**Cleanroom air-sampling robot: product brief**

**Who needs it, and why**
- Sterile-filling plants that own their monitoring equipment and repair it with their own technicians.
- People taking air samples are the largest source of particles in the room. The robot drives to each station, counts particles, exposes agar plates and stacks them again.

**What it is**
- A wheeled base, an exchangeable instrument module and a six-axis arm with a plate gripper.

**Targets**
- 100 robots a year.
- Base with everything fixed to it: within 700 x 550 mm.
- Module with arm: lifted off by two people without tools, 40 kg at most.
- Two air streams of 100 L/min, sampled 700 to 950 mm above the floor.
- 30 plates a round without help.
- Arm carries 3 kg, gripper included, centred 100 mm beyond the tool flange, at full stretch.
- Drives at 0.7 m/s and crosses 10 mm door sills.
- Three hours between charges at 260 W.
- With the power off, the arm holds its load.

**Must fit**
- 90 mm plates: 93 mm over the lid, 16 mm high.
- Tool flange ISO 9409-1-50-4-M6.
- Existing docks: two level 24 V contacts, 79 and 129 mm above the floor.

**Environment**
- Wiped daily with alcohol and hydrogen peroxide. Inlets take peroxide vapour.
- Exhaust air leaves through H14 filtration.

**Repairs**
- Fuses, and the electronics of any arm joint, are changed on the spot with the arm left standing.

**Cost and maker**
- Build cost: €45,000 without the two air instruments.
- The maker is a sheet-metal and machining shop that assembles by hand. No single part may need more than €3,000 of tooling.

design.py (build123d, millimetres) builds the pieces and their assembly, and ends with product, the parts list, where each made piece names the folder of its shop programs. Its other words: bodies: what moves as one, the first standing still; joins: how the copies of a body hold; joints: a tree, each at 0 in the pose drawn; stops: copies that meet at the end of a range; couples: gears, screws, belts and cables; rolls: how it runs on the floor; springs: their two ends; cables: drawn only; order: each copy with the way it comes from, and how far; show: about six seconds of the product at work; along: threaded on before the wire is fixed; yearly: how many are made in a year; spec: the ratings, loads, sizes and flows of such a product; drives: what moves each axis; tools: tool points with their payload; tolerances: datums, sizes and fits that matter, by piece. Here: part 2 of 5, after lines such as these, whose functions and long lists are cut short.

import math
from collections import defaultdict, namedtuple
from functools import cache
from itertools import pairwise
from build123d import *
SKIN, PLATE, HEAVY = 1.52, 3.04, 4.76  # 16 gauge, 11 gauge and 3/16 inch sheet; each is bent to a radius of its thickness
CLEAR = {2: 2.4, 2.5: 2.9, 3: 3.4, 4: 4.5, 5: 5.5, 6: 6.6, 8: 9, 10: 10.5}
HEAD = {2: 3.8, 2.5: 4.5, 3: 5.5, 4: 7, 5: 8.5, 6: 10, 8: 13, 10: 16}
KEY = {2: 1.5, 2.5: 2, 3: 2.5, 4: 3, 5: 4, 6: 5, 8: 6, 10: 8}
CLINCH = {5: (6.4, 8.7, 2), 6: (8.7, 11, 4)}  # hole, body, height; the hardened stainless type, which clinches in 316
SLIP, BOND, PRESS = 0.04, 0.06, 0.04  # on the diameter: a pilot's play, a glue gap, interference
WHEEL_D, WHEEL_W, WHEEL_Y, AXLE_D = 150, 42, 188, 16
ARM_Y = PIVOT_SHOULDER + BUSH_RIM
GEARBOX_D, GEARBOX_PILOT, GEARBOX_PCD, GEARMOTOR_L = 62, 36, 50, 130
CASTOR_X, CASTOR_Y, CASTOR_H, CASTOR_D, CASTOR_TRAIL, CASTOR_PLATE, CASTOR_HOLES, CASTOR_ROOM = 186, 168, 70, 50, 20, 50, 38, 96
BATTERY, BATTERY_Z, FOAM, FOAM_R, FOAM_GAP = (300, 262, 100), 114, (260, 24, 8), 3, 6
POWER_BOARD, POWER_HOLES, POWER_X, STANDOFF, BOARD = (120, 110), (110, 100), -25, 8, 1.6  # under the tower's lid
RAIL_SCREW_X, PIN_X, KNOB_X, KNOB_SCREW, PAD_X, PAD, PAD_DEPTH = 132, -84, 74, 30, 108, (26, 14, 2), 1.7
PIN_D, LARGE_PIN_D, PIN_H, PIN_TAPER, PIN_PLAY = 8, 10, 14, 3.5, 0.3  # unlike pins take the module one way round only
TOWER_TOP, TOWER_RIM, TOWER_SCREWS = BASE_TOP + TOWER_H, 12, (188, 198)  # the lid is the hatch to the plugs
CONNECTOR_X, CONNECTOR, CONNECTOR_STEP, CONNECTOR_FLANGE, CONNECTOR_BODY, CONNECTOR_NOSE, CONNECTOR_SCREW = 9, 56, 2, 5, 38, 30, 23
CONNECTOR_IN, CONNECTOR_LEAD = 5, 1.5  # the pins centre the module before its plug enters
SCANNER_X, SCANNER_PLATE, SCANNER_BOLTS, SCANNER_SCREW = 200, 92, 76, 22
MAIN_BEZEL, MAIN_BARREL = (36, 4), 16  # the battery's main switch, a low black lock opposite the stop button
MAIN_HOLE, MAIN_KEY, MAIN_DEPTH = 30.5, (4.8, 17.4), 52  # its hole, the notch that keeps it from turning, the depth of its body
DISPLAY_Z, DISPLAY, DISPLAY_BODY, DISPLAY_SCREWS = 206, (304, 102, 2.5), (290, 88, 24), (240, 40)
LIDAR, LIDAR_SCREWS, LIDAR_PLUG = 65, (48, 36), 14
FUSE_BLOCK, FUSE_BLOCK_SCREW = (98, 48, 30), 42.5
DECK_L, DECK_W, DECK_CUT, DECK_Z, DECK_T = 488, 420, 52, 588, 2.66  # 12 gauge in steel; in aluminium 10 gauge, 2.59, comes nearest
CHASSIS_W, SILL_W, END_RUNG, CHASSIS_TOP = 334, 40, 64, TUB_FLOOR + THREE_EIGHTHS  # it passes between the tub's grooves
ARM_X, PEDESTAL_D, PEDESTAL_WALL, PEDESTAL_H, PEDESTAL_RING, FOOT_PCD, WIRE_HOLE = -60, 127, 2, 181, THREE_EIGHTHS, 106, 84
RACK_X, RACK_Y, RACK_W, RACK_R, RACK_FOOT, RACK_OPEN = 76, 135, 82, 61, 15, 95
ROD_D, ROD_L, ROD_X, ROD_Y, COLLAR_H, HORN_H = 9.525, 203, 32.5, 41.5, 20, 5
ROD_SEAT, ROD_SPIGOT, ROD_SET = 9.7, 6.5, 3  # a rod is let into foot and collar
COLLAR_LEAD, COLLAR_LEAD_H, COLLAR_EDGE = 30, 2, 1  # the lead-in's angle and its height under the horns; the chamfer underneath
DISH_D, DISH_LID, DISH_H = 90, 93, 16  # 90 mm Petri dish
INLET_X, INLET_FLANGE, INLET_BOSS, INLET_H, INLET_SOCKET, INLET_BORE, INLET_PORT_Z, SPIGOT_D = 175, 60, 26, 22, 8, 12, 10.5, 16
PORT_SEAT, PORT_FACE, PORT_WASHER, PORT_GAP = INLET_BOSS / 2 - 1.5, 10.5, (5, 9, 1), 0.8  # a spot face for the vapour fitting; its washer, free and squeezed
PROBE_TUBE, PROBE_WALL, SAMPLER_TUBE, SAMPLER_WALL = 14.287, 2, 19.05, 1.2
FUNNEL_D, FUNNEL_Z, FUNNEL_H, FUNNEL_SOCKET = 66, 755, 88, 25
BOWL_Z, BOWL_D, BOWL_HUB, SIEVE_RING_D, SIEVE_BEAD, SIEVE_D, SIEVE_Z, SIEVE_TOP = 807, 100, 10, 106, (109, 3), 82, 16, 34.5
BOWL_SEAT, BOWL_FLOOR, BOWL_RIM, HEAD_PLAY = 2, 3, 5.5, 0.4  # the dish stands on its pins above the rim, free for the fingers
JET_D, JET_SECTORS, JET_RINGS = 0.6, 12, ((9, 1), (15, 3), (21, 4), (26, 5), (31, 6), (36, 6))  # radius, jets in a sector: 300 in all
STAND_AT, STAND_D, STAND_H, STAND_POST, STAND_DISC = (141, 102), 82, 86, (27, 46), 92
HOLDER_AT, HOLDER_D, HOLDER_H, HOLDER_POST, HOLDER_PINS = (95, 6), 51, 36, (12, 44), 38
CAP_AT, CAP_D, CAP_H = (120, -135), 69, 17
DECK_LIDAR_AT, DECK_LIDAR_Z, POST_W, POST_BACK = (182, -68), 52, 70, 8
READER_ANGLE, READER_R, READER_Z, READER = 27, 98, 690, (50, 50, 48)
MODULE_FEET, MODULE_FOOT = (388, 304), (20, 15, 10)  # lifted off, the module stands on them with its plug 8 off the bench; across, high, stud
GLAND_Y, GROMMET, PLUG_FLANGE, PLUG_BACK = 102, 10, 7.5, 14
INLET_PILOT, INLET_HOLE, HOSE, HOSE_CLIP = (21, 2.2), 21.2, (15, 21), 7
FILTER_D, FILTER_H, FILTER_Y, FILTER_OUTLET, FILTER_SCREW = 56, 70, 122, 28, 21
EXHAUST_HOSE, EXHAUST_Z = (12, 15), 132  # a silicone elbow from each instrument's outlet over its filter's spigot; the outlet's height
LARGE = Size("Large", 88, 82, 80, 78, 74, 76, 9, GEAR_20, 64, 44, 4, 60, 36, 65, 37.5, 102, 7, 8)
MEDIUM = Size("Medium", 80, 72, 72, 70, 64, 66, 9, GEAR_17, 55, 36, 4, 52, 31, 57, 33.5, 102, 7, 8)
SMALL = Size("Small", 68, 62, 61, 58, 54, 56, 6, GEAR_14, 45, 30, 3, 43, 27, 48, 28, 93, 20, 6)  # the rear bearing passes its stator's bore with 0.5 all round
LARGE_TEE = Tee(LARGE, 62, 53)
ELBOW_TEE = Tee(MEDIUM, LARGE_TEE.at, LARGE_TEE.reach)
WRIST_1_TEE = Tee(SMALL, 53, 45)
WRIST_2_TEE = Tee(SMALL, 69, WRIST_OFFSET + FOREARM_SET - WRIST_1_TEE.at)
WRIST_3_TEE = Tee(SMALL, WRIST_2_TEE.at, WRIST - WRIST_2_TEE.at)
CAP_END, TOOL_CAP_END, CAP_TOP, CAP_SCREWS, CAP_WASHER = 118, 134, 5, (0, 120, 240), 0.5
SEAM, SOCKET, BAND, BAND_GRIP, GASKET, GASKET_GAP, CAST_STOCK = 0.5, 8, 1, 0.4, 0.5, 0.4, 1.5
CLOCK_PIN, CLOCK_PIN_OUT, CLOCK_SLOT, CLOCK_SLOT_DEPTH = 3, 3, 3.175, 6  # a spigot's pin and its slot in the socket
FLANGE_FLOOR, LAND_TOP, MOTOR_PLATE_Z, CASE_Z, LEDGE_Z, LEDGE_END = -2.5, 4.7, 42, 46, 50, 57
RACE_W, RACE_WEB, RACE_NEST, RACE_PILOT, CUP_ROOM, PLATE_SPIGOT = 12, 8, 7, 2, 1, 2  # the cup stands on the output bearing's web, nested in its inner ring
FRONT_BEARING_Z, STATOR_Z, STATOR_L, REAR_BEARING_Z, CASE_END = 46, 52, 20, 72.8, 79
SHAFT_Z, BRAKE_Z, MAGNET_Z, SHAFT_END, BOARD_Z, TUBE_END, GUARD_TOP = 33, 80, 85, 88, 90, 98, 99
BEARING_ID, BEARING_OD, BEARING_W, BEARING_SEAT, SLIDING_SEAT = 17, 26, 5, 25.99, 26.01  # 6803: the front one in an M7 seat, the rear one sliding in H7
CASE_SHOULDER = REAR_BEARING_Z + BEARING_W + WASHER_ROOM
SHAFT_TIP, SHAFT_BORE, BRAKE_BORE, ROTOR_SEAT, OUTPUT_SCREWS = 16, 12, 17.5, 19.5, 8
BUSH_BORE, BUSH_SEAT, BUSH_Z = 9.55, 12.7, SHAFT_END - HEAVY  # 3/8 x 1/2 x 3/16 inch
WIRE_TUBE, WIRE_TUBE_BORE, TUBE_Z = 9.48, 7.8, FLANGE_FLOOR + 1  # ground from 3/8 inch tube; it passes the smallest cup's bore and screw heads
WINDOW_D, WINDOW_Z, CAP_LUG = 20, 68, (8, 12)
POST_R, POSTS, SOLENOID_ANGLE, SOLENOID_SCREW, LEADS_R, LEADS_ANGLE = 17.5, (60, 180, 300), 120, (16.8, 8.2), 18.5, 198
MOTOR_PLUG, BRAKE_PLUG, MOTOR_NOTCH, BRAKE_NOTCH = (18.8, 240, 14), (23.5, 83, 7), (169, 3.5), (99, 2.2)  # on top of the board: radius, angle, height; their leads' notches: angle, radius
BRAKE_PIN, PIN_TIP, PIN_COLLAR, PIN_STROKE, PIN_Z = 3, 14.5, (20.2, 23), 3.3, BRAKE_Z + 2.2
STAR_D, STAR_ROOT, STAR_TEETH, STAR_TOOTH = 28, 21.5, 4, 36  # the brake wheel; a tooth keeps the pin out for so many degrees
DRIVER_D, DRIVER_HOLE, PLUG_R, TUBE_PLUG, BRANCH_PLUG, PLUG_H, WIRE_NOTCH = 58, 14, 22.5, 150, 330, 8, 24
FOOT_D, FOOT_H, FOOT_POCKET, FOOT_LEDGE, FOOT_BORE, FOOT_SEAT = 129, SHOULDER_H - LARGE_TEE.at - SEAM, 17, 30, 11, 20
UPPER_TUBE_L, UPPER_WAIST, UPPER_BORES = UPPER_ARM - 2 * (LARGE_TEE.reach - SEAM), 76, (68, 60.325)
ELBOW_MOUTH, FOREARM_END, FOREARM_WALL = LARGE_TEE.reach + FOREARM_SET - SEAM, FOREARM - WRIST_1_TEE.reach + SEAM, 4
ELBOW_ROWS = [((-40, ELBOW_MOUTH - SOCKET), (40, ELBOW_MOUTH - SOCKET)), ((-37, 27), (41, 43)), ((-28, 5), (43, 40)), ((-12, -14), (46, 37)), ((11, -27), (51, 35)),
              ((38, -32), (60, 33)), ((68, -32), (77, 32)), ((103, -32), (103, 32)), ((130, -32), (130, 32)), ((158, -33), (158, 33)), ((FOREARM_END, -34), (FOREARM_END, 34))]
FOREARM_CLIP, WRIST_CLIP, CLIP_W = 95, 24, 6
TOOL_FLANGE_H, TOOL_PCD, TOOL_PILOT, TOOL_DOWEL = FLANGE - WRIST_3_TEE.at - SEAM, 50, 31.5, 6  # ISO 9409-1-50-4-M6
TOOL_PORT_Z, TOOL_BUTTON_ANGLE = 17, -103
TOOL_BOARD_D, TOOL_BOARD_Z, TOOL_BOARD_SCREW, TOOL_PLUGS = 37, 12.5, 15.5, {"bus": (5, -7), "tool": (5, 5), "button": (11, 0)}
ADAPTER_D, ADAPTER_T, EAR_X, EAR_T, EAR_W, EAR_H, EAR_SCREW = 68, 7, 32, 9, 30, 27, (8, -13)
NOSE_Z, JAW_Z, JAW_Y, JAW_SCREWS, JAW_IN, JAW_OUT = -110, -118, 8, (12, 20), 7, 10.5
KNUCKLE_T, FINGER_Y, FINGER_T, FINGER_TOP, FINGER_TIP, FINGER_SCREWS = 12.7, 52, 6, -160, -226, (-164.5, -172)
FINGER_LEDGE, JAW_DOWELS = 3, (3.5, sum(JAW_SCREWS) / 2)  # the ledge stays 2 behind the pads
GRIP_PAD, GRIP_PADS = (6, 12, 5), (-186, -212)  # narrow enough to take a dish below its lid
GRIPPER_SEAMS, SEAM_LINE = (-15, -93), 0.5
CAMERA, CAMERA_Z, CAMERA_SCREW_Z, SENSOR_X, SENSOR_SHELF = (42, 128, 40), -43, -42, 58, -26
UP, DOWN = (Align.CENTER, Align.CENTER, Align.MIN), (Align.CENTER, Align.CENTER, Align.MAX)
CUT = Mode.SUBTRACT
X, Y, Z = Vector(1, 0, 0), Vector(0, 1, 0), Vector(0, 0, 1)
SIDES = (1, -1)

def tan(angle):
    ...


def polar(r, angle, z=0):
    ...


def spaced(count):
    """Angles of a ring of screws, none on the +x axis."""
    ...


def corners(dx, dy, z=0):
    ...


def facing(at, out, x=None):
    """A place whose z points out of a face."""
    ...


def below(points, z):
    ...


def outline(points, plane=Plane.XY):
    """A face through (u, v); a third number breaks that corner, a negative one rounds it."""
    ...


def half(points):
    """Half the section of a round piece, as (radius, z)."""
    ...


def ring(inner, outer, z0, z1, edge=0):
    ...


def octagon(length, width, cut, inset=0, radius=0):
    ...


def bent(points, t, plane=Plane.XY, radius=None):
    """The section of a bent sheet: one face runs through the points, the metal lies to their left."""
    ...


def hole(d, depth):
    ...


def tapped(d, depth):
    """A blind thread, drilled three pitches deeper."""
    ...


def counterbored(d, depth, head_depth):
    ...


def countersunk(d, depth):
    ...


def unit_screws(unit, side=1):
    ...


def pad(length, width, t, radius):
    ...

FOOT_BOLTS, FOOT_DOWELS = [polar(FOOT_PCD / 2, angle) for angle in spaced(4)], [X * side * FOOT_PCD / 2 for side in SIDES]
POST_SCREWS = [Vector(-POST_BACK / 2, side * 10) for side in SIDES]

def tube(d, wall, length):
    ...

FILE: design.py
def make_rack_rod():
    r, spigot, top = ROD_D / 2, ROD_SPIGOT / 2, ROD_L + ROD_SET - 0.2
    with BuildPart() as part:
        revolve(half([(0, -ROD_SET), (r, -ROD_SET, 0.4), (r, ROD_L), (spigot, ROD_L), (spigot, top, 0.3), (0, top)]), Axis.Z)
        with Locations((0, 0, top)):
            tapped(4, 16)
        with Locations(facing((0, 0, -ROD_SET), -Z)):
            tapped(5, 17)
    return part.part


def make_rack_collar():
    """Joins two rods; the rack's middle is the origin. Its edge and its horns slope, and guide the plates in."""
    bore, top, start = RACK_OPEN / 2, COLLAR_H + HORN_H, COLLAR_H - COLLAR_LEAD_H
    with BuildPart() as part:
        with BuildSketch():
            Circle(RACK_R - 1)
            Circle(bore, mode=CUT)
            with Locations((0, ROD_Y + 12)):
                Rectangle(RACK_W + 2, 40, mode=Mode.INTERSECT)
            fillet(vertices(), 2)
        extrude(amount=top)
        with Locations((0, ROD_Y, COLLAR_H)):
            Box(2 * ROD_X + 10, 2 * RACK_R, HORN_H, align=UP, mode=CUT)
        with Locations((0, RACK_R + 3, COLLAR_H)):
            hole(26, COLLAR_H - 4)
        with Locations(*[(side * ROD_X, ROD_Y, COLLAR_H) for side in SIDES]):
            hole(CLEAR[4], COLLAR_H)
            hole(7.5, 5)
        with Locations(*below([(side * ROD_X, ROD_Y) for side in SIDES], 0)):
            hole(ROD_SPIGOT + 0.1, ROD_SET)
        revolve(half([(0, 0), (bore + COLLAR_EDGE, 0), (bore - 1, COLLAR_EDGE + 1), (bore - tan(COLLAR_LEAD), start - 1), (bore + (top - start) * tan(COLLAR_LEAD), top), (0, top)]), Axis.Z, mode=CUT)
    return part.part


def inlet_flange(tube_d):
    """A bulkhead fitting: socket for the tube, spot-faced side port for peroxide vapour, pilot in the deck, M20 x 1.5 thread and hose spigot."""
    bore, socket, boss, hose = INLET_BORE / 2, round(tube_d + 0.15, 1) / 2, INLET_BOSS / 2, SPIGOT_D / 2
    pilot, seat = INLET_PILOT[0] / 2, -INLET_PILOT[1]
    with BuildPart() as part:
        revolve(half([(bore, -32), (hose, -32, 0.8), (hose, -16), (10, -16, 1), (10, seat - 2.65), (8.9, seat - 2.65), (8.9, seat), (pilot, seat), (pilot, 0),
                      (INLET_FLANGE / 2, 0), (INLET_FLANGE / 2, 4, 1.5), (boss, 4, -1), (boss, INLET_H, 1), (socket, INLET_H),
                      (socket, INLET_H - INLET_SOCKET), (bore, INLET_H - INLET_SOCKET)]), Axis.Z)
        with Locations(facing((boss, 0, INLET_PORT_Z), X)):
            hole(5, boss)
            hole(PORT_FACE, boss - PORT_SEAT)
    return part.part


def make_probe_flange():
    return inlet_flange(PROBE_TUBE)


def make_sampler_flange():
    return inlet_flange(SAMPLER_TUBE)


STEM_Z = DECK_Z + INLET_H - INLET_SOCKET
PROBE_STEM_L, SAMPLER_STEM_L = FUNNEL_Z + FUNNEL_SOCKET - STEM_Z, BOWL_Z - BOWL_HUB + INLET_SOCKET - STEM_Z


def make_probe_stem():
    return tube(PROBE_TUBE, PROBE_WALL, PROBE_STEM_L)


def make_sampler_stem():
    return tube(SAMPLER_TUBE, SAMPLER_WALL, SAMPLER_STEM_L)


def make_funnel():
    mouth, throat, neck = FUNNEL_D / 2, 7.25, 9
    with BuildPart() as part:
        revolve(half([(throat, 0), (neck, 0, 0.4), (neck, 39), (mouth, FUNNEL_H - 7), (mouth, FUNNEL_H), (mouth - 1, FUNNEL_H), (mouth - 1, FUNNEL_H - 6), (throat, 39)]), Axis.Z)
    return part.part


DISH_PINS = [polar(36, angle) for angle in spaced(3)]


def make_sampler_bowl():
    """Its low rim centres the sieve head, which weight and suction hold on the flat seat round it."""
    wall, seat, socket = BOWL_D / 2, SIEVE_RING_D / 2, round(SAMPLER_TUBE + 0.15, 1) / 2
    with BuildPart() as part:
        revolve(half([(socket, -BOWL_HUB), (INLET_BOSS / 2, -BOWL_HUB, 0.5), (INLET_BOSS / 2, -1), (seat, -1, 1), (seat, BOWL_SEAT), (wall, BOWL_SEAT), (wall, BOWL_RIM, 1),
                      (wall - 2.5, BOWL_RIM, 0.5), (wall - 2.5, BOWL_FLOOR), (8, BOWL_FLOOR), (8, INLET_SOCKET - BOWL_HUB), (socket, INLET_SOCKET - BOWL_HUB)]), Axis.Z)
        with Locations(*[p + Z * BOWL_FLOOR for p in DISH_PINS]):
            hole(3.98, BOWL_FLOOR + 1)
    return part.part


def make_sieve_ring():
    skirt, wall, top, bead = (BOWL_D + HEAD_PLAY) / 2, SIEVE_RING_D / 2, SIEVE_TOP - 1.5, BOWL_SEAT + SIEVE_BEAD[1]
    with BuildPart() as part:
        revolve(half([(skirt, BOWL_SEAT, 0.8), (SIEVE_BEAD[0] / 2, BOWL_SEAT, 0.5), (SIEVE_BEAD[0] / 2, bead, 0.5), (wall, bead), (wall, top, 0.5),
                      (SIEVE_D / 2, top), (SIEVE_D / 2, top - 4), (skirt, top - 4)]), Axis.Z)
    return part.part


JETS = [polar(r, (k + 0.5) * 360 / JET_SECTORS / count) for r, count in JET_RINGS for k in range(count)]


def make_sieve():
    """A well that dips into the plate and holds the jets 3 mm over the agar."""
    wall = (SIEVE_D - BOND) / 2
    with BuildPart() as part:
        revolve(half([(wall - 2, SIEVE_Z), (wall, SIEVE_Z, 0.5), (wall, SIEVE_TOP - 1.5), (wall + 3, SIEVE_TOP - 1.5), (wall + 3, SIEVE_TOP), (wall - 2, SIEVE_TOP, 0.5)]), Axis.Z)
        jets = [Wire.make_circle(JET_D / 2, Plane(jet.rotate(Axis.Z, k * 360 / JET_SECTORS))) for k in range(JET_SECTORS) for jet in JETS]
        extrude(Pos(0, 0, SIEVE_Z) * Face(Wire.make_circle(wall - 2), jets), 1, dir=Z)
    return part.part


def cup(d, height, wall, floor):
    with BuildPart() as part:
        revolve(half([(0, 0), (d / 2, 0, 0.8), (d / 2, height), (d / 2 - wall, height), (d / 2 - wall, floor), (0, floor)]), Axis.Z)
    return part.part


def make_sampler_cover():
    return cup(SIEVE_RING_D + 3, 10, 1.3, 1.5)


def make_funnel_cap():
    return cup(CAP_D, CAP_H, 1.3, 1.5)


def acetal_stand(d, height, screw, edge):
    with BuildPart() as part:
        revolve(half([(CLEAR[screw] / 2, 0), (d / 2, 0, 0.5), (d / 2, height, -edge), (CLEAR[screw] / 2, height)]), Axis.Z)
    return part.part


def make_lid_stand():
    return acetal_stand(STAND_D, STAND_H, 8, 4)


def make_lid_post():
    d, height = STAND_POST
    with BuildPart() as part:
        revolve(ring(0, d, 0, height, 0.4), Axis.Z)
        with Locations(facing((0, 0, 0), -Z)):
            tapped(8, 14)
    return part.part


def make_lid_disc():
    with BuildPart() as part:
        Cylinder(STAND_DISC / 2, PLATE, align=UP)
    return part.part


def make_pin_holder():
    return acetal_stand(HOLDER_D, HOLDER_H, 5, 1)


def make_holder_top():
    d, height = HOLDER_POST
    with BuildPart() as part:
        revolve(half([(0, 0), (HOLDER_D / 2 - 1.5, 0), (HOLDER_D / 2 - 1.5, 3, 0.5), (d / 2, 3), (d / 2, height, 0.5), (0, height)]), Axis.Z)
        with Locations(facing((0, 0, 0), -Z)):
            tapped(5, 13)
        with Locations(*[polar(HOLDER_PINS / 2, angle, 3) for angle in spaced(4)]):
            hole(3.98, 3)
    return part.part


def make_lidar_post():
    """Foot, back and hood round the deck lidar, whose back face is x = 0."""
    hood = DECK_LIDAR_Z + LIDAR / 2 + 3
    with BuildPart() as part:
        extrude(outline([(-POST_BACK, 0), (32, 0), (32, 6), (0, 6), (0, hood), (28, hood), (28, hood + 3), (-POST_BACK, hood + 3)], Plane.XZ), POST_W / 2, both=True)
        with Locations(*[facing((-POST_BACK, y, DECK_LIDAR_Z + z), -X) for y, z, _ in corners(*LIDAR_SCREWS)]):
            counterbored(3, POST_BACK, 3)
        with Locations(*[facing(p, -Z) for p in POST_SCREWS]):
            tapped(4, 11)
        with Locations((LIDAR_PLUG, 0, 6)):
            hole(10, 6)
    return part.part


# ================================================================ arm: housings and links
def radial(size, z):
    """Places round a socket, on the floor of the band's groove."""
    return [facing(polar(size.d / 2 - BAND, angle, z), polar(1, angle)) for angle in spaced(size.radials)]


def socket(size, mouth):
    """A socket for a spigot, with its lead-in, the band's groove, the radial screws and the pin's slot. The mouth's z points out of it."""
    r = size.socket / 2
    revolve(mouth * half([(0, 0), (r + 0.5, 0), (r, -0.5), (r, -SOCKET), (0, -SOCKET)]), Axis(mouth), mode=CUT)
    revolve(mouth * ring(size.d - 2 * BAND, size.d + 2, -SOCKET, 0), Axis(mouth), mode=CUT)
    with Locations(*[mouth * place for place in radial(size, -SOCKET / 2)]):
        countersunk(3, 6)
    with Locations(mouth * Pos(r + 2, 0, 0)):
        Box(8, CLOCK_SLOT, CLOCK_SLOT_DEPTH, align=DOWN, mode=CUT)


def clock_pin(size, middle):
    """The outer end of a spigot's pin; the middle lies in the screws' plane."""
    return middle * facing((size.socket / 2 + CLOCK_PIN_OUT, 0, 0), X)


def spigot_holes(size, middle):
    with Locations(*[middle * place for place in radial(size, 0)]):
        hole(3, 13)
    with Locations(clock_pin(size, middle)):
        hole(CLOCK_PIN - 0.02, 12)


def branch_mouth(tee):
    return facing((tee.reach - SEAM, 0, tee.at), X, Z)


def rim_plane(size, lift=0):
    """The slanted seam between a housing and its cap."""
    normal = (Z - X * tan(size.slant)).normalized()
    return Plane(origin=Z * size.rim + normal * lift, x_dir=Y.cross(normal), z_dir=normal)


def lug_top(size, angle):
    return math.floor(size.rim + (polar(size.lug_r, angle).X - CAP_LUG[0] / 2) * tan(size.slant) - 1)


def tie_holes(size, z):
    return [polar(size.tie_pcd / 2, angle, z) for angle in spaced(size.ties)]


def stack_holes(size, z):
    """Through motor case and motor plate: the tie screws, and the dowel that lines them up with the housing."""
    return [*tie_holes(size, z), polar(size.tie_pcd / 2, 0, z)]


def housing_skin(tee, stock=0):
    """The outside of a joint housing: barrel and branch, with stock on their three ends."""
    size, r = tee.size, tee.size.d / 2
    with BuildPart(mode=Mode.PRIVATE) as part:
        revolve(ring(0, size.d, -stock, size.rim + r), Axis.Z)
        split(bisect_by=rim_plane(size, stock), keep=Keep.BOTTOM)
        mouth = branch_mouth(tee)
        revolve(mouth * half([(0, SEAM - tee.reach), (r - 2, SEAM - tee.reach), (r, -SOCKET), (r, stock), (0, stock)]), Axis(mouth))
    return part.part


def housing_room(tee, past=5):
    """The cored room: gear bore, ledge, rear room between the cap's lugs, and the branch with its window for the wires."""
    size, mouth = tee.size, branch_mouth(tee)
    gear, ledge, rear = size.bore / 2 - CAST_STOCK, size.case / 2 - CAST_STOCK, size.room / 2
    with BuildPart(mode=Mode.PRIVATE) as part:
        revolve(mouth * ring(0, size.socket - 2 * CAST_STOCK, SEAM - tee.reach + 12, past), Axis(mouth))
        Cylinder(size.d / 2 - 0.2, size.rim + size.d, align=UP, mode=CUT)
        top = size.rim + size.d / 2 * tan(size.slant) + past
        revolve(half([(0, -past), (gear, -past), (gear, LEDGE_Z - CAST_STOCK, -3), (ledge, LEDGE_Z - CAST_STOCK), (ledge, LEDGE_END), (rear, LEDGE_END, -2), (rear, top), (0, top)]), Axis.Z)
        with Locations(facing((tee.reach - SEAM - 1, 0, max(tee.at, WINDOW_Z)), X)):
            Cylinder(WINDOW_D / 2 - (tee.at < 60) * 2, tee.reach - 20, align=DOWN)
        for angle in CAP_SCREWS:
            with BuildSketch(Plane.XY.offset(lug_top(size, angle))):
                with Locations(polar(size.lug_r + 4, angle)):
                    SlotCenterToCenter(8, CAP_LUG[0], rotation=angle)
            extrude(amount=-CAP_LUG[1], mode=CUT)
    return part.part


def housing(tee):
    size = tee.size
    with BuildPart() as part:
        add(housing_skin(tee))
        add(housing_room(tee), mode=CUT)
        revolve(half([(0, 0), (size.bore / 2 + 0.5, 0), (size.bore / 2, 0.5), (size.bore / 2, LEDGE_Z), (size.case / 2 + 0.2, LEDGE_Z), (size.case / 2 + 0.2, CAP_END), (0, CAP_END)]),
                Axis.Z, mode=CUT)
        socket(size, branch_mouth(tee))
        with Locations(*tie_holes(size, LEDGE_END + 1)):
            hole(3, LEDGE_END + 1 - LEDGE_Z)
        with Locations(stack_holes(size, LEDGE_END + 1)[-1]):
            hole(CLOCK_PIN - 0.02, LEDGE_END + 1 - LEDGE_Z)
        with Locations(*[polar(size.lug_r, angle, lug_top(size, angle)) for angle in CAP_SCREWS]):
            hole(3, CAP_LUG[1])
    return part.part


def make_large_housing():
    return housing(LARGE_TEE)


def make_elbow_housing():
    return housing(ELBOW_TEE)


def make_wrist_1_housing():
    return housing(WRIST_1_TEE)


def make_wrist_2_housing():
    return housing(WRIST_2_TEE)


def make_wrist_3_housing():
    return housing(WRIST_3_TEE)


def cap_section(size, end):
    r, inside = size.d / 2, size.d / 2 - 3
    low = size.rim - r * tan(size.slant) - 1
    return half([(0, end), (r, end, -1.5), (r, low), (inside, low), (inside, end - CAP_TOP), (size.lug_r - 5, end - CAP_TOP), (size.lug_r - 7.5, end - 2.5), (0, end - 2.5)])


def cap(size, end):
    with BuildPart() as part:
        revolve(cap_section(size, end), Axis.Z)
        split(bisect_by=rim_plane(size, GASKET_GAP), keep=Keep.TOP)
        with Locations(*[polar(size.lug_r, angle, end) for angle in CAP_SCREWS]):
            hole(CLEAR[3], CAP_TOP)
            hole(6, 3 + CAP_WASHER)
    return part.part


def make_large_cap():
    return cap(LARGE, CAP_END)


def make_elbow_cap():
    return cap(MEDIUM, CAP_END)


def make_wrist_cap():
    return cap(SMALL, CAP_END)


def make_tool_cap():
    return cap(SMALL, TOOL_CAP_END)


def gasket(size):
    stretch = 1 / math.cos(math.radians(size.slant))
    with BuildPart() as part:
        with BuildSketch():
            Ellipse((size.d / 2 - 0.2) * stretch, size.d / 2 - 0.2)
            Ellipse((size.d / 2 - 3.2) * stretch, size.d / 2 - 3.2, mode=CUT)
        extrude(amount=GASKET)
    return part.part


def make_large_gasket():
    return gasket(LARGE)


def make_medium_gasket():
    return gasket(MEDIUM)


def make_small_gasket():
    return gasket(SMALL)


def band(size):
    """Covers a socket's screws, stretched into its groove and caught between the groove's shoulder and the next link."""
    return tube(size.d, BAND + BAND_GRIP, SOCKET)


def make_large_band():
    return band(LARGE)


def make_medium_band():
    return band(MEDIUM)


def make_small_band():
    return band(SMALL)


def foot_section():
    r, neck = FOOT_D / 2, LARGE.d / 2
    return half([(42, 0), (r, 0, 0.5), (r, 19, -30), (neck, FOOT_H - SOCKET - 2), (neck, FOOT_H), (36, FOOT_H), (36, 61), (42, 55)])


def make_foot():
    with BuildPart() as part:
        revolve(foot_section(), Axis.Z)
        socket(LARGE, Pos(0, 0, FOOT_H))
        with Locations(*[p + Z * FOOT_H for p in FOOT_BOLTS]):
            hole(CLEAR[6], FOOT_H)
            hole(FOOT_BORE, FOOT_H - FOOT_SEAT)
            hole(FOOT_POCKET, FOOT_H - FOOT_LEDGE)
        with Locations(*[facing(p, -Z) for p in FOOT_DOWELS]):
            hole(5.1, 8)
            with Locations((0, 0, -8)):
                Cone(0, 5.1 / 2, 5.1 / 2 / tan(59), align=DOWN, mode=CUT)
    return part.part


def make_foot_plug():
    """Closes a bolt's pocket flush with the flare, its stem squeezed into the bore; drawn about the foot's axis."""
    body, stem, height = FOOT_POCKET / 2, (FOOT_BORE + 0.5) / 2, FOOT_H - FOOT_LEDGE - 15
    with BuildPart() as part:
        with Locations((FOOT_PCD / 2, 0, FOOT_LEDGE)):
            Cone(body, body - height * tan(0.6), height, align=UP)
            Cone(stem - 3.5 * tan(1), stem, 3.5, align=DOWN)
        revolve(foot_section(), Axis.Z, mode=Mode.INTERSECT)
    return part.part


def make_upper_arm():
    end, (low, high), (wide, narrow) = UPPER_TUBE_L / 2, ((size.socket - SLIP) / 2 for size in (LARGE, MEDIUM)), (d / 2 for d in UPPER_BORES)
    tip = end + SOCKET - 0.2
    with BuildPart() as part:
        with BuildSketch(Plane.XZ):
            with BuildLine():
                Polyline((MEDIUM.d / 2, end), (high, end), (high, tip - 0.5), (high - 0.5, tip), (narrow, tip), (narrow, 40), (wide, 36), (wide, -tip),
                         (low - 0.5, -tip), (low, 0.5 - tip), (low, -end), (LARGE.d / 2, -end))
                ThreePointArc((LARGE.d / 2, -end), (UPPER_WAIST / 2, 0), (MEDIUM.d / 2, end))
            make_face()
        revolve(axis=Axis.Z)
        for side, size in zip(SIDES, (MEDIUM, LARGE)):
            spigot_holes(size, Pos(0, 0, side * (end + SOCKET / 2)))
    return part.part


FOREARM_BORE = 46
ELBOW_SOCKET, WRIST_SPIGOT = Pos(0, 0, ELBOW_MOUTH), facing((FOREARM_END, 0, 0), X, -Z)


@cache
def forearm_loft(wall):
    """The forearm's flowing body, or with a wall the room inside it, between the elbow's socket and the wrist's spigot."""
    sections, last = [], len(ELBOW_ROWS) - 1
    for k, (outer, inner) in enumerate(ELBOW_ROWS):
        a, b = Vector(outer[0], 0, outer[1]), Vector(inner[0], 0, inner[1])
        r = (b - a).length / 2 - wall
        if wall:
            r = {0: MEDIUM.socket / 2 - CAST_STOCK, 1: r - 1, last - 1: r - 1.5, last: FOREARM_BORE / 2 + 0.5}.get(k, r)
        plane = Plane(origin=(a + b) / 2, x_dir=b - a, z_dir=Y.cross(b - a))
        sections.append(Wire([Edge.make_spline([plane.from_local_coords(polar(r, 15 * n)) for n in range(24)], periodic=True)]))
    return Solid.make_loft(sections)


def make_forearm():
    spigot, bore = (SMALL.socket - SLIP) / 2, FOREARM_BORE / 2
    with BuildPart() as elbow:
        revolve(ELBOW_SOCKET * ring(0, MEDIUM.d, -SOCKET, 0), Axis.Z)
        socket(MEDIUM, ELBOW_SOCKET)
    with BuildPart() as wrist:
        revolve(WRIST_SPIGOT * half([(bore, 0), (spigot, 0), (spigot, SOCKET - 0.2, 0.5), (bore, SOCKET - 0.2)]), Axis.X)
        spigot_holes(SMALL, WRIST_SPIGOT * Pos(0, 0, SOCKET / 2))
    with BuildPart() as part:
        add(forearm_loft(0))
        add(forearm_loft(FOREARM_WALL), mode=CUT)
        add([elbow.part, wrist.part])
    return part.part


def make_tool_flange():
    r, room, ledge = SMALL.d / 2, TOOL_BOARD_D / 2 + 0.5, TOOL_BOARD_SCREW - 3
    with BuildPart() as part:
        revolve(half([(0, 5), (TOOL_PILOT / 2, 5), (TOOL_PILOT / 2, 0, 0.5), (r - 0.5, 0, 0.5), (r - 0.5, TOOL_FLANGE_H), (room, TOOL_FLANGE_H),
                      (room, TOOL_BOARD_Z), (ledge, TOOL_BOARD_Z), (ledge, 8), (0, 8)]), Axis.Z)
        socket(SMALL, Pos(0, 0, TOOL_FLANGE_H))
        with Locations(*[(0, side * TOOL_BOARD_SCREW, TOOL_BOARD_Z) for side in SIDES]):
            tapped(2.5, 4)
        with Locations(*[facing(polar(TOOL_PCD / 2, angle), -Z) for angle in spaced(4)]):
            tapped(6, 11)
        with Locations(facing((0, TOOL_PCD / 2, 0), -Z)):
            hole(TOOL_DOWEL - 0.02, 8)
        with Locations(*[facing(polar(r, angle, TOOL_PORT_Z), polar(1, angle)) for angle in (0, TOOL_BUTTON_ANGLE)]):
            hole(8, 18)
    return part.part


# ================================================================ arm: inside a joint
Levels = namedtuple("Levels", "face race cup race_end")


def levels(size):
    """Heights of the output bearing's face, its outer ring's two ends, and the foot of the flexspline's cup."""
    cup = MOTOR_PLATE_Z - size.gear.length
    return Levels(cup - RACE_WEB, cup + RACE_NEST - RACE_W, cup, cup + RACE_NEST)


def output_holes(size, z):
    return [polar(size.out_pcd / 2, angle, z) for angle in spaced(OUTPUT_SCREWS)]


def spline_holes(size, z):
    return [polar(size.gear.pcd / 2, angle, z) for angle in spaced(size.gear.screws)]


def boss_holes(size, z):
    return [polar(size.gear.boss_pcd / 2, angle, z) for angle in spaced(size.gear.boss_screws)]


def output_flange(size):
    """Spigot for the next link, land for the lip seal, a recess that centres it on the output bearing, and the wire tube's stepped seat, rounded where the wires leave."""
    spigot, seat, lip, face = (size.socket - SLIP) / 2, (WIRE_TUBE - PRESS) / 2, WIRE_TUBE_BORE / 2, levels(size).face
    recess, hub = size.race / 2 - RACE_PILOT, size.race / 2 + 0.5
    with BuildPart() as part:
        revolve(half([(spigot - 7, -SEAM - SOCKET, 0.5), (spigot, -SEAM - SOCKET, 0.5), (spigot, -SEAM), (size.land / 2, -SEAM), (size.land / 2, LAND_TOP, 0.5), (hub, LAND_TOP),
                      (hub, face + RACE_PILOT), (recess, face + RACE_PILOT, 0.4), (recess, face), (seat, face, 0.4), (seat, TUBE_Z), (lip, TUBE_Z), (lip, FLANGE_FLOOR, -0.8),
                      (spigot - 7, FLANGE_FLOOR)]), Axis.Z)
        spigot_holes(size, Pos(0, 0, -SEAM - SOCKET / 2))
        with Locations(*output_holes(size, face)):
            hole(CLEAR[size.out_screw], face - FLANGE_FLOOR)
    return part.part


def make_large_output_flange():
    return output_flange(LARGE)


def make_medium_output_flange():
    return output_flange(MEDIUM)


def make_small_output_flange():
    return output_flange(SMALL)


def plate_spigot(size):
    return size.gear.pcd + 6


def motor_plate(size):
    """A cup: its bore centres the circular spline, which is screwed to its floor, and its rim carries the output bearing. Behind it lie the rotor's seal and front bearing."""
    rim, spigot, seat, end = (size.bore - SLIP) / 2, (plate_spigot(size) - SLIP) / 2, BEARING_SEAT / 2, FRONT_BEARING_Z + BEARING_W
    gear, mouth, floor = size.gear.d / 2, levels(size).race_end, CASE_Z + PLATE_SPIGOT
    with BuildPart() as part:
        revolve(half([(12, MOTOR_PLATE_Z, 0.3), (gear, MOTOR_PLATE_Z), (gear, mouth, 0.4), (rim, mouth, 0.3), (rim, CASE_Z), (spigot, CASE_Z), (spigot, floor, 0.4), (seat + 3, floor),
                      (seat + 3, end), (seat, end, 0.3), (seat, FRONT_BEARING_Z), (12, FRONT_BEARING_Z)]), Axis.Z)
        with Locations(*stack_holes(size, CASE_Z)):
            hole(CLEAR[3], CASE_Z - mouth)
        with Locations(*spline_holes(size, floor)):
            hole(3, floor - MOTOR_PLATE_Z)
    return part.part


def make_large_motor_plate():
    return motor_plate(LARGE)


def make_medium_motor_plate():
    return motor_plate(MEDIUM)

def make_small_motor_plate():
    return motor_plate(SMALL)


SOLENOID_SCREWS = [Vector(SOLENOID_SCREW[0], side * SOLENOID_SCREW[1], CASE_END).rotate(Axis.Z, SOLENOID_ANGLE) for side in SIDES]


def motor_case(size):
    """Holds the stator and the rear bearing with its wave washer; brake and board stand on its end."""
    rim, wall, bore, seat, end = (size.bore - SLIP) / 2, size.case / 2, size.motor / 2, SLIDING_SEAT / 2, STATOR_Z + STATOR_L
    shoulder, recess, floor = CASE_SHOULDER, plate_spigot(size) / 2, CASE_Z + PLATE_SPIGOT + 0.3
    with BuildPart() as part:
        revolve(half([(bore, floor, 0.4), (recess, floor), (recess, CASE_Z, 0.3), (rim, CASE_Z), (rim, LEDGE_Z, 0.3), (wall, LEDGE_Z), (wall, CASE_END, 0.5), (seat - 1, CASE_END),
                      (seat - 1, shoulder), (seat, shoulder), (seat, REAR_BEARING_Z, 0.3), (bore - 1, REAR_BEARING_Z), (bore - 1, end), (bore, end)]), Axis.Z)
        with Locations(*stack_holes(size, LEDGE_Z)):
            hole(CLEAR[3], LEDGE_Z - CASE_Z)
        for d, spots in ((2.5, [polar(POST_R, angle, CASE_END) for angle in POSTS]), (2, SOLENOID_SCREWS), (4, [polar(LEADS_R, LEADS_ANGLE, CASE_END)])):
            with Locations(*spots):
                hole(d, CASE_END - REAR_BEARING_Z)
    return part.part


def make_large_motor_case():
    return motor_case(LARGE)


def make_medium_motor_case():
    return motor_case(MEDIUM)


def make_small_motor_case():
    return motor_case(SMALL)


def make_rotor_shaft():
    tip, journal, bore, bush = (SHAFT_TIP + PRESS) / 2, (BEARING_ID + 0.01) / 2, SHAFT_BORE / 2, BUSH_SEAT / 2
    with BuildPart() as part:
        revolve(half([(bore, SHAFT_Z), (tip, SHAFT_Z, 0.4), (tip, MOTOR_PLATE_Z - 1), (journal, MOTOR_PLATE_Z - 1), (journal, FRONT_BEARING_Z + BEARING_W),
                      (ROTOR_SEAT / 2, FRONT_BEARING_Z + BEARING_W), (ROTOR_SEAT / 2, REAR_BEARING_Z), (journal, REAR_BEARING_Z), (journal, BRAKE_Z), (tip, BRAKE_Z),
                      (tip, SHAFT_END, 0.4), (bush, SHAFT_END), (bush, BUSH_Z), (bore, BUSH_Z)]), Axis.Z)
    return part.part


def make_wire_tube():
    """Pressed into the output flange down to its step; the far end runs in the rotor's bush and carries the joint's encoder ring."""
    with BuildPart() as part:
        revolve(ring(WIRE_TUBE_BORE, WIRE_TUBE, TUBE_Z, TUBE_END, 0.3), Axis.Z)
    return part.part


def make_brake_wheel():
    """Hardened. Each flank lies along the pin when they meet; the wheel then slips on its tolerance ring, below the gear's peak torque."""
    root = BRAKE_PIN / 2 / math.sin(math.radians(STAR_TOOTH / 2))
    tooth = outline([(root, 0), *[(STAR_D, side * (STAR_D - root) * tan(STAR_TOOTH / 2)) for side in SIDES]])
    with BuildPart() as part:
        with BuildSketch():
            Circle(STAR_ROOT / 2)
            with PolarLocations(0, STAR_TEETH, SOLENOID_ANGLE + 180 / STAR_TEETH):
                add(tooth)
            Circle(STAR_D / 2, mode=Mode.INTERSECT)
            fillet(vertices().filter_by(lambda v: abs(v.Y) > 0.01), 0.4)
            Circle(BRAKE_BORE / 2, mode=CUT)
        extrude(amount=HEAVY)
    return part.part


DRIVER_NOTCHES = [(polar(SMALL.lug_r + 1, angle - BRANCH_PLUG), 5.5) for angle in CAP_SCREWS] + [
    (polar(DRIVER_D / 2 - 0.5, angle - BRANCH_PLUG), radius) for angle, radius in ((WIRE_NOTCH, 4), MOTOR_NOTCH, BRAKE_NOTCH)]


def make_driver_board():
    """Its two bus plugs lie on x. Every socket is on top; the leads of bus, motor and brake come up through notches in the rim."""
    with BuildPart() as part:
        with BuildSketch():
            Circle(DRIVER_D / 2)
            Circle(DRIVER_HOLE / 2, mode=CUT)
            for at, radius in DRIVER_NOTCHES:
                with Locations(at):
                    Circle(radius, mode=CUT)
            with Locations(*[polar(POST_R, angle - BRANCH_PLUG) for angle in POSTS]):
                Circle(1.35, mode=CUT)
        extrude(amount=BOARD)
    return part.part


def make_tool_board():
    with BuildPart() as part:
        with BuildSketch():
            Circle(TOOL_BOARD_D / 2)
            with GridLocations(0, 2 * TOOL_BOARD_SCREW, 1, 2):
                Circle(1.35, mode=CUT)
        extrude(amount=BOARD)
    return part.part


def make_flexible_plate():
    """A three-legged guard over the joint encoder that keeps the wires off the turning tube."""
    height = GUARD_TOP - BOARD_Z - BOARD
    with BuildPart() as part:
        revolve(ring(DRIVER_HOLE, 22, height - 1.4, height), Axis.Z)
        with BuildSketch(Plane.XY.offset(height)):
            with PolarLocations((POST_R + 9) / 2, 3, POSTS[0]):
                Rectangle(POST_R - 9, 4)
        extrude(amount=-1.4)
        with PolarLocations(POST_R, 3, POSTS[0]):
            Cylinder(2.8, height, align=UP)
            Cylinder(CLEAR[2.5] / 2, height, align=UP, mode=CUT)
    return part.part


# ================================================================ tool
def ear_screws(side, x):
    return [facing((side * x, k * EAR_SCREW[0], EAR_SCREW[1]), X * side) for k in SIDES]


def make_tool_adapter():
    with BuildPart() as part:
        with BuildSketch():
            Circle(ADAPTER_D / 2)
            RectangleRounded(2 * (EAR_X + EAR_T), EAR_W, 2)
            fillet(vertices().filter_by(lambda v: abs(v.X) < EAR_X and abs(abs(v.Y) - EAR_W / 2) < 0.01), 6.5)
        extrude(amount=-EAR_H)
        with Locations((0, 0, -ADAPTER_T)):
            Box(2 * EAR_X + 0.1, 2 * ADAPTER_D, EAR_H, align=DOWN, mode=CUT)
        revolve(half([(0, 0), ((TOOL_PILOT - SLIP) / 2, 0), ((TOOL_PILOT - SLIP) / 2, 4, 0.4), (0, 4)]), Axis.Z)
        with Locations(*[facing(polar(TOOL_PCD / 2, angle, -ADAPTER_T), -Z) for angle in spaced(4)]):
            countersunk(6, ADAPTER_T)
        with Locations((0, TOOL_PCD / 2, 0)):
            hole(TOOL_DOWEL + 0.1, ADAPTER_T)
        with Locations(*[place for side in SIDES for place in ear_screws(side, EAR_X + EAR_T)]):
            hole(CLEAR[4], EAR_T)
    return part.part


def make_camera_plate():
    """Flat in x and y; y is the tool's z."""
    with BuildPart() as part:
        extrude(outline([(-EAR_W / 2, -6, -2), (EAR_W / 2, -6, -2), (EAR_W / 2, CAMERA_SCREW_Z - 8, -2), (-EAR_W / 2, CAMERA_SCREW_Z - 8, -2)]), -PLATE)
        with Locations(*[(k * EAR_SCREW[0], EAR_SCREW[1]) for k in SIDES]):
            hole(CLEAR[4], PLATE)
        with Locations(*[(k * EAR_SCREW[0], CAMERA_SCREW_Z) for k in SIDES]):
            countersunk(3, PLATE)
    return part.part


def make_sensor_bracket():
    x, under = EAR_X + EAR_T, SENSOR_SHELF - PLATE
    with BuildPart() as part:
        extrude(bent([(x, -6), (x, under), (SENSOR_X + 14, under)], PLATE, Plane.XZ), EAR_W / 2, both=True)
        fillet(edges().filter_by(Axis.Z).group_by(Axis.X)[-1], 12)
        with Locations(*ear_screws(1, x + PLATE)):
            hole(CLEAR[4], PLATE)
        with Locations((SENSOR_X, 0, SENSOR_SHELF)):
            hole(18, PLATE)  # M18 x 1
    return part.part


def jaw_dowels():
    return [Vector(side * JAW_DOWELS[0], JAW_DOWELS[1], JAW_Z) for side in SIDES]


def make_knuckle():
    """Arches from the jaw out to the finger."""
    outer, lap = FINGER_Y + FINGER_T, FINGER_SCREWS[1] - 5
    with BuildPart() as part:
        extrude(outline([(JAW_Y, JAW_Z), (JAW_Y + 22, JAW_Z, -12), (outer, JAW_Z - 22, -16), (outer, FINGER_TOP + 3), (FINGER_Y, FINGER_TOP + 3, -2.5), (FINGER_Y, lap),
                         (FINGER_Y - 4, lap), (FINGER_Y - 4, JAW_Z - 27, -10), (JAW_Y + 19, JAW_Z - 10, -6), (JAW_Y, JAW_Z - 10)], Plane.YZ), KNUCKLE_T / 2, both=True)
        with Locations(*[(0, y, JAW_Z) for y in JAW_SCREWS]):
            hole(CLEAR[3], 10)
        with Locations(*jaw_dowels()):
            hole(1.98, 10)
        with Locations(*[facing((0, FINGER_Y - 4, z), -Y) for z in FINGER_SCREWS]):
            countersunk(3, 4)
    return part.part


def make_finger():
    outer = FINGER_Y + FINGER_T
    with BuildPart() as part:
        extrude(outline([(FINGER_Y, FINGER_TOP), (outer, FINGER_TOP), (outer, FINGER_TIP, -1.5), (FINGER_Y - FINGER_LEDGE, FINGER_TIP), (FINGER_Y - FINGER_LEDGE, FINGER_TIP + 2.5),
                         (FINGER_Y, FINGER_TIP + 2.5, -2.5)], Plane.YZ), KNUCKLE_T / 2, both=True)
        with Locations(*[facing((0, outer, z), Y) for z in FINGER_SCREWS]):
            hole(3, FINGER_T)
    return part.part


def make_grip_pad():
    return pad(*GRIP_PAD, 2)


# ================================================================ bought: standard parts
def hex_socket(across, top, depth):
    with BuildSketch(Plane.XY.offset(top), mode=Mode.PRIVATE) as sketch:
        RegularPolygon(across / 2, 6, major_radius=False)
    extrude(sketch.sketch, -depth, mode=CUT)


def make_cap_screw(d, length):  # ISO 4762
    with BuildPart() as part:
        revolve(half([(0, -length), (d / 2, -length, d / 10), (d / 2, 0), (HEAD[d] / 2, 0), (HEAD[d] / 2, d, d / 10), (0, d)]), Axis.Z)
        hex_socket(KEY[d], d, 0.55 * d)
    return part.part


def make_countersunk_screw(d, length):  # ISO 10642
    with BuildPart() as part:
        revolve(half([(0, -length), (d / 2, -length, d / 10), (d / 2, -0.62 * d), (1.12 * d, 0), (0, 0)]), Axis.Z)
        hex_socket({3: 2, 4: 2.5, 5: 3, 6: 4}[d], 0, 0.4 * d)
    return part.part


def make_button_screw(d, length):  # ISO 7380
    with BuildPart() as part:
        revolve(half([(0, -length), (d / 2, -length, d / 10), (d / 2, 0), (0.95 * d, 0), (0.95 * d, 0.1 * d), (0.75 * d, 0.35 * d), (0.42 * d, 0.55 * d), (0, 0.55 * d)]), Axis.Z)
        hex_socket({3: 2, 4: 2.5, 5: 3}[d], 0.55 * d, 0.35 * d)
    return part.part


def make_nut(d, across, height):
    with BuildPart() as part:
        with BuildSketch():
            RegularPolygon(across / 2, 6, major_radius=False)
            Circle(d / 2, mode=CUT)
        extrude(amount=height)
    return part.part


def make_round(points):
    """A bought part that is round all over."""
    with BuildPart() as part:
        revolve(half(points), Axis.Z)
    return part.part


def make_ring(inner, outer, z0, z1):
    return make_round([(inner / 2, z0), (outer / 2, z0), (outer / 2, z1), (inner / 2, z1)])


def make_dowel(d, length):  # ISO 2338
    return make_round([(0, 0), (d / 2, 0, d / 10), (d / 2, length, d / 10), (0, length)])


def make_clinch_nut(d):
    shank, body, height = CLINCH[d]
    return make_round([(d / 2, -0.9), (shank / 2, -0.9), (shank / 2, 0), (body / 2, 0), (body / 2, height), (d / 2, height)])


def make_locating_pin(d):
    return make_round([(0, -10), (3, -10, 0.6), (3, 0), (d / 2, 0), (d / 2, PIN_H - PIN_TAPER), (d / 2 - 2.5, PIN_H), (0, PIN_H)])


def make_plate(agar):
    dish, lid = DISH_D / 2, DISH_LID / 2
    return make_round([(0, 0), (dish, 0, 0.5), (dish, DISH_H - 8), (lid, DISH_H - 8), (lid, DISH_H, 0.5), (1, DISH_H), (1, DISH_H - 1), (dish - 1, DISH_H - 1), (dish - 1, 1 + agar), (0, 1 + agar)])


def make_module_foot():
    d, height, stud = MODULE_FOOT
    return make_round([(0, -stud), (3, -stud, 0.6), (3, 0), (d / 2, 0), (d / 2, height, -2), (0, height)])


def make_knob():
    with BuildPart() as part:
        revolve(half([(0, -KNOB_SCREW), (3, -KNOB_SCREW, 0.6), (3, 0), (6, 0), (6, 7), (13, 8), (13, 16, -2), (0, 16)]), Axis.Z)
        with PolarLocations(16, 6):
            Cylinder(5.5, 17, align=UP, mode=CUT)
    return part.part


def make_clip(d):
    """A strap with two beads round a link, with an eye for the outer cable."""
    with BuildPart() as part:
        with BuildSketch():
            Circle(d / 2 + 1.2)
            with Locations((d / 2 + 5.5, 0)):
                Circle(5.5)
                Circle(3.4, mode=CUT)
            Circle(d / 2, mode=CUT)
        extrude(amount=CLIP_W / 2, both=True)
        revolve(Rot(0, 0, 15) * ring(d + 1.4, d + 3, 1.5 - CLIP_W / 2, CLIP_W / 2 - 1.5), Axis.Z, 330, mode=CUT)
    return part.part


# ================================================================ bought: wheels and drives
GEARBOX_SCREWS = [polar(GEARBOX_PCD / 2, angle) for angle in spaced(4)]
HUB_Z, AXLE_END = 20.5, WHEEL_Y + WHEEL_W / 2 - ARM_Y


def make_gearmotor():
    r = GEARBOX_D / 2
    with BuildPart() as part:
        revolve(half([(0, -GEARMOTOR_L), (r - 3, -GEARMOTOR_L, 2), (r - 3, -104), (r - 1, -104), (r - 1, -48), (r, -48), (r, 0, 1), (GEARBOX_PILOT / 2 - SLIP / 2, 0),
                      (GEARBOX_PILOT / 2 - SLIP / 2, 4, 0.5), (10.03, 4), (10.03, -30), (0, -30)]), Axis.Z)
        with Locations(*GEARBOX_SCREWS):
            hole(5, 13)
    return part.part


def make_gearmotor_shaft():
    with BuildPart() as part:
        revolve(half([(0, -29.9), (10, -29.9), (10, HUB_Z), (AXLE_D / 2 - 0.01, HUB_Z), (AXLE_D / 2 - 0.01, AXLE_END - 1, 0.5), (0, AXLE_END - 1)]), Axis.Z)
        with Locations((AXLE_D / 2 - 0.5, 0, HUB_Z + 5)):
            Box(5, 5, 32, align=UP)  # key DIN 6885, 5 x 5
        with Locations((0, 0, AXLE_END - 1)):
            hole(6, 16)
    return part.part


def make_wheel_hub():
    inner, rim = AXLE_END - WHEEL_W, WHEEL_D / 2 - 12
    with BuildPart() as part:
        revolve(half([(AXLE_D / 2, HUB_Z), (16, HUB_Z), (16, inner + 15), (rim - 7, inner + 15), (rim - 7, inner), (rim, inner), (rim, AXLE_END), (rim - 7, AXLE_END),
                      (rim - 7, AXLE_END - 15), (16, AXLE_END - 15), (16, AXLE_END), (AXLE_D / 2, AXLE_END)]), Axis.Z)
        with Locations((AXLE_D / 2 - 0.2, 0, 0)):
            Box(5, 5.04, AXLE_END, align=UP, mode=CUT)
    return part.part


def make_tyre():
    inner, r = AXLE_END - WHEEL_W, WHEEL_D / 2
    return make_round([(r - 12, inner), (r, inner, -5), (r, AXLE_END, -5), (r - 12, AXLE_END)])


def make_castor_plate():
    with BuildPart() as part:
        with BuildSketch():
            RectangleRounded(CASTOR_PLATE, CASTOR_PLATE, 4)
            with GridLocations(CASTOR_HOLES, CASTOR_HOLES, 2, 2):
                Circle(CLEAR[5] / 2, mode=CUT)
        extrude(amount=-2.5)
        revolve(half([(0, -2.5), (17, -2.5), (17, -8), (5, -8), (5, -13.1), (9, -13.1), (9, -16), (0, -16)]), Axis.Z)
    return part.part


def make_castor_fork():
    axle = CASTOR_D / 2 - CASTOR_H
    with BuildPart() as part:
        revolve(ring(10.08, 36, -13, -8.05), Axis.Z)
        for side in SIDES:
            cheek = outline([(-11, -12), (11, -12), (7 - CASTOR_TRAIL, axle - 7, -5), (-7 - CASTOR_TRAIL, axle - 7, -5), (-7 - CASTOR_TRAIL, axle + 8)], Plane.XZ.offset(side * 11.5))
            extrude(cheek, 1.25, both=True)
        with Locations(facing((-CASTOR_TRAIL, 0, axle), Y)):
            Cylinder(4, 28)
    return part.part


def make_castor_wheel():
    return make_round([(4.04, -10), (CASTOR_D / 2, -10, -4), (CASTOR_D / 2, 10, -4), (4.04, 10)])


# ================================================================ bought: electrics and instruments
def make_unit(unit, fins=0, inlet=False):
    # A cased unit on its two M4 threads
    length, width, height = unit.size
    with BuildPart() as part:
        with BuildSketch():
            RectangleRounded(length, width, 4)
        extrude(amount=height)
        with Locations(*[facing(p - Vector(unit.at), -Z) for p in unit_screws(unit)]):
            hole(4, 9)
        if fins:
            with Locations((0, 0, height)):
                with GridLocations((length - 12) / fins, 0, fins, 1):
                    Box(4, width, 6, align=DOWN, mode=CUT)
        if inlet:
            revolve(ring(0, SPIGOT_D, height, height + 16, 0.8), Axis.Z)
            with Locations((0, 0, height + 16)):
                hole(INLET_BORE, 46)
            with Locations(facing((0, width / 2, EXHAUST_Z), Y)):
                hole(EXHAUST_HOSE[0], 20)
    return part.part


def make_battery():
    return pad(*BATTERY, 8)


def make_fuse_block():
    """Its face is z = 0; the fuses sit sunk in it."""
    length, width, height = FUSE_BLOCK
    with BuildPart() as part:
        with BuildSketch():
            RectangleRounded(length, width, 3)
        extrude(amount=-height)
        with GridLocations(22, 0, 3, 1):
            Box(6, 22, 2, align=DOWN, mode=CUT)
        with Locations(*[(side * FUSE_BLOCK_SCREW, 0, 0) for side in SIDES]):
            hole(3, 9)
    return part.part


def make_filter():
    with BuildPart() as part:
        revolve(half([(FILTER_OUTLET / 2 - 2, 0), (FILTER_D / 2, 0), (FILTER_D / 2, FILTER_H, -6), (7, FILTER_H), (7, FILTER_H + 14), (5, FILTER_H + 14), (5, 20), (FILTER_OUTLET / 2 - 2, 20)]), Axis.Z)
        with Locations(*[facing((side * FILTER_SCREW, 0, 0), -Z) for side in SIDES]):
            hole(4, 9)
    return part.part


def make_connector_socket():
    with BuildPart() as part:
        extrude(octagon(CONNECTOR, CONNECTOR, 3), CONNECTOR_STEP)
        extrude(octagon(CONNECTOR, CONNECTOR, 3, 1), CONNECTOR_FLANGE)
        with BuildSketch():
            RectangleRounded(CONNECTOR_BODY, CONNECTOR_BODY, 6)
        extrude(amount=-25)
        with BuildSketch(Plane.XY.offset(CONNECTOR_FLANGE)):
            RectangleRounded(CONNECTOR_NOSE + 0.6, CONNECTOR_NOSE + 0.6, 4)
        extrude(amount=-CONNECTOR_IN - 0.5, mode=CUT)
        chamfer(faces().sort_by(Axis.Z)[-1].inner_wires()[0].edges(), CONNECTOR_LEAD)
        with Locations(*[facing((k * CONNECTOR_SCREW, k * CONNECTOR_SCREW, 0), -Z) for k in SIDES]):
            hole(3, CONNECTOR_FLANGE)
    return part.part


def make_connector_plug():
    with BuildPart() as part:
        extrude(octagon(CONNECTOR, CONNECTOR, 3), PLUG_FLANGE)
        with BuildSketch(Plane.XY.offset(PLUG_BACK)):
            RectangleRounded(CONNECTOR_NOSE, CONNECTOR_NOSE, 4)
        extrude(amount=TOWER_TOP + CONNECTOR_FLANGE - CONNECTOR_IN - CHASSIS_TOP - PLUG_BACK)
        chamfer(faces().sort_by(Axis.Z)[0].edges(), CONNECTOR_LEAD)
        with Locations(*[(k * CONNECTOR_SCREW, -k * CONNECTOR_SCREW, PLUG_FLANGE) for k in SIDES]):
            hole(3, PLUG_FLANGE)
    return part.part


def make_antenna(d, height):
    """A puck on its stud; the radome meets the base at a seam."""
    r, seam = d / 2, 0.4 * height
    return make_round([(0, -14), (6, -14), (6, 0), (r, 0), (r, seam - SEAM_LINE), (r - SEAM_LINE, seam), (r, seam + SEAM_LINE), (r, height, -3), (0, height)])


def make_stop_button():
    with BuildPart() as part:
        revolve(half([(0, -42), (10, -42), (10, -14), (11, -14), (11, 0), (22, 0), (22, 25, 1), (18, 25), (18, 8), (0, 8)]), Axis.Z)
        with Locations(facing((0, 0, 27), X)):
            Cylinder(13, 50, mode=CUT)
    return part.part


def make_stop_cap():
    return make_round([(0, 8), (8, 8), (8, 15), (15.5, 15), (15.5, 24, -4), (0, 25)])


def make_start_button():
    return make_round([(0, -34), (10, -34), (10, -14), (11, -14), (11, 0), (13, 0), (13, 1.5, 1), (9, 1.5), (9, 1), (0, 1)])


def make_main_switch():
    (d, height), barrel = MAIN_BEZEL, MAIN_BARREL / 2 + 0.1
    with BuildPart() as part:
        revolve(half([(0, -MAIN_DEPTH), (14, -MAIN_DEPTH, 1), (14, -14), (15, -14), (15, 0), (d / 2, 0), (d / 2, height, 1), (barrel, height), (barrel, -10), (0, -10)]), Axis.Z)
        with Locations((0, 14, 0)):
            Box(MAIN_KEY[0] - 0.4, MAIN_KEY[1] - 14.3, SKIN - 0.2, align=(Align.CENTER, Align.MIN, Align.MAX))
    return part.part


def make_main_barrel():
    with BuildPart() as part:
        revolve(ring(0, MAIN_BARREL, -10, MAIN_BEZEL[1], 0.5), Axis.Z)
        with Locations((0, 0, MAIN_BEZEL[1])):
            Box(2, 8, 12, align=DOWN, mode=CUT)
    return part.part


def make_display():
    with BuildPart() as part:
        with BuildSketch():
            RectangleRounded(*DISPLAY[:2], 3)
        extrude(amount=DISPLAY[2])
        with BuildSketch():
            RectangleRounded(*DISPLAY_BODY[:2], 2)
        extrude(amount=-DISPLAY_BODY[2])
        with Locations((0, 0, DISPLAY[2])):
            Box(DISPLAY[0] - 36, DISPLAY[1] - 32, 0.4, align=DOWN, mode=CUT)
        with Locations(*[facing(p, -Z) for p in corners(*DISPLAY_SCREWS, -DISPLAY_BODY[2])]):
            hole(4, 9)
    return part.part


def make_scanner():
    with BuildPart() as part:
        extrude(octagon(60, 60, 4), 18)
        with Locations(*corners(2 * SCANNER_SCREW, 2 * SCANNER_SCREW, 18)):
            Cylinder(HEAD[3] / 2, 1.5, align=UP)
            Cylinder(KEY[3] / 2, 1.5, align=UP, mode=CUT)
        with Locations(*[facing((k * SCANNER_SCREW, k * SCANNER_SCREW, 0), -Z) for k in SIDES]):
            hole(3, 7)
    return part.part


def make_scanner_head():
    return make_round([(0, 18), (22, 18), (20.5, 50), (21, 50), (21, 55, -2), (0, 55)])


def make_lidar():
    """The finned body; its dome looks along z, its plug along y."""
    with BuildPart() as part:
        Box(LIDAR, LIDAR, 4, align=UP)
        with BuildSketch():
            RectangleRounded(LIDAR - 11, LIDAR - 11, 3)
        extrude(amount=30)
        for k in range(9):
            extrude(outline([(-LIDAR / 2, 0), (LIDAR / 2, 0), (LIDAR / 2, 29, -8), (-LIDAR / 2, 29, -8)], Plane.XZ.offset((k - 4) * 7.5)), 1.2, both=True)
        revolve(ring(0, 54, 28, 38, 2), Axis.Z)
        with Locations(*[facing(p, -Z) for p in corners(*LIDAR_SCREWS)]):
            hole(3, 8)
    return part.part


def make_lidar_dome():
    with BuildPart() as part:
        with Locations((0, 0, 38)):
            Sphere(23, arc_size1=0, align=UP)
    return part.part


def make_lidar_plug():
    with BuildPart() as part:
        with Locations(facing((0, 31.2, LIDAR_PLUG), Y)):
            Cylinder(8, 12, align=UP)
    return part.part


def make_reader():
    with BuildPart() as part:
        with BuildSketch():
            RectangleRounded(*READER[:2], 12)
        extrude(amount=READER[2])
        fillet(faces().sort_by(Axis.Z)[-1].edges(), 3)
        with Locations(facing((READER[0] / 2, 0, READER[2] / 2), X)):
            Box(26, 22, 1.5, align=DOWN, mode=CUT)
        with Locations(*[facing((0, side * (READER[1] / 2 - 14), 0), -Z) for side in SIDES]):
            hole(4, 9)
    return part.part


def make_sensor_plug():
    with BuildPart() as part:
        revolve(half([(0, 50), (6, 50), (6, 68, 2), (0, 68)]), Axis.Z)
        with Locations(facing((0, 0, 62), polar(1, 150))):
            Cylinder(3.5, 12, align=UP)
    return part.part


def make_camera():
    with BuildPart() as part:
        Box(*CAMERA)
        fillet(edges(), 2.5)
        with Locations(*[facing((0, y, -CAMERA[2] / 2), -Z) for y in (-47, -16, 12, 47)]):
            hole(13, 1.5)
        with Locations(*[facing((0, side * CAMERA[1] / 2, 0), Y * side, X) for side in SIDES]):
            Box(CAMERA[0] - 7, CAMERA[2] - 7, 0.6, align=DOWN, mode=CUT)  # end cover
        with Locations(*[facing((CAMERA[0] / 2, k * EAR_SCREW[0], CAMERA_SCREW_Z - CAMERA_Z), X) for k in SIDES]):
            hole(3, 7)
    return part.part


# ================================================================ bought: inside a joint
def drilled_ring(section, spots, d):
    with BuildPart() as part:
        revolve(section, Axis.Z)
        with Locations(*spots):
            hole(d, 40)
    return part.part


def make_outer_race(size):
    r, rim, (_, start, _, end) = size.race / 2 + 0.03, (size.bore - SLIP) / 2, levels(size)
    mid = (start + end) / 2
    return drilled_ring(half([(r, start), (rim, start, 0.4), (rim, end, 0.4), (r, end), (r, mid + 2.5), (r + 2.5, mid), (r, mid - 2.5)]), tie_holes(size, end), CLEAR[3])
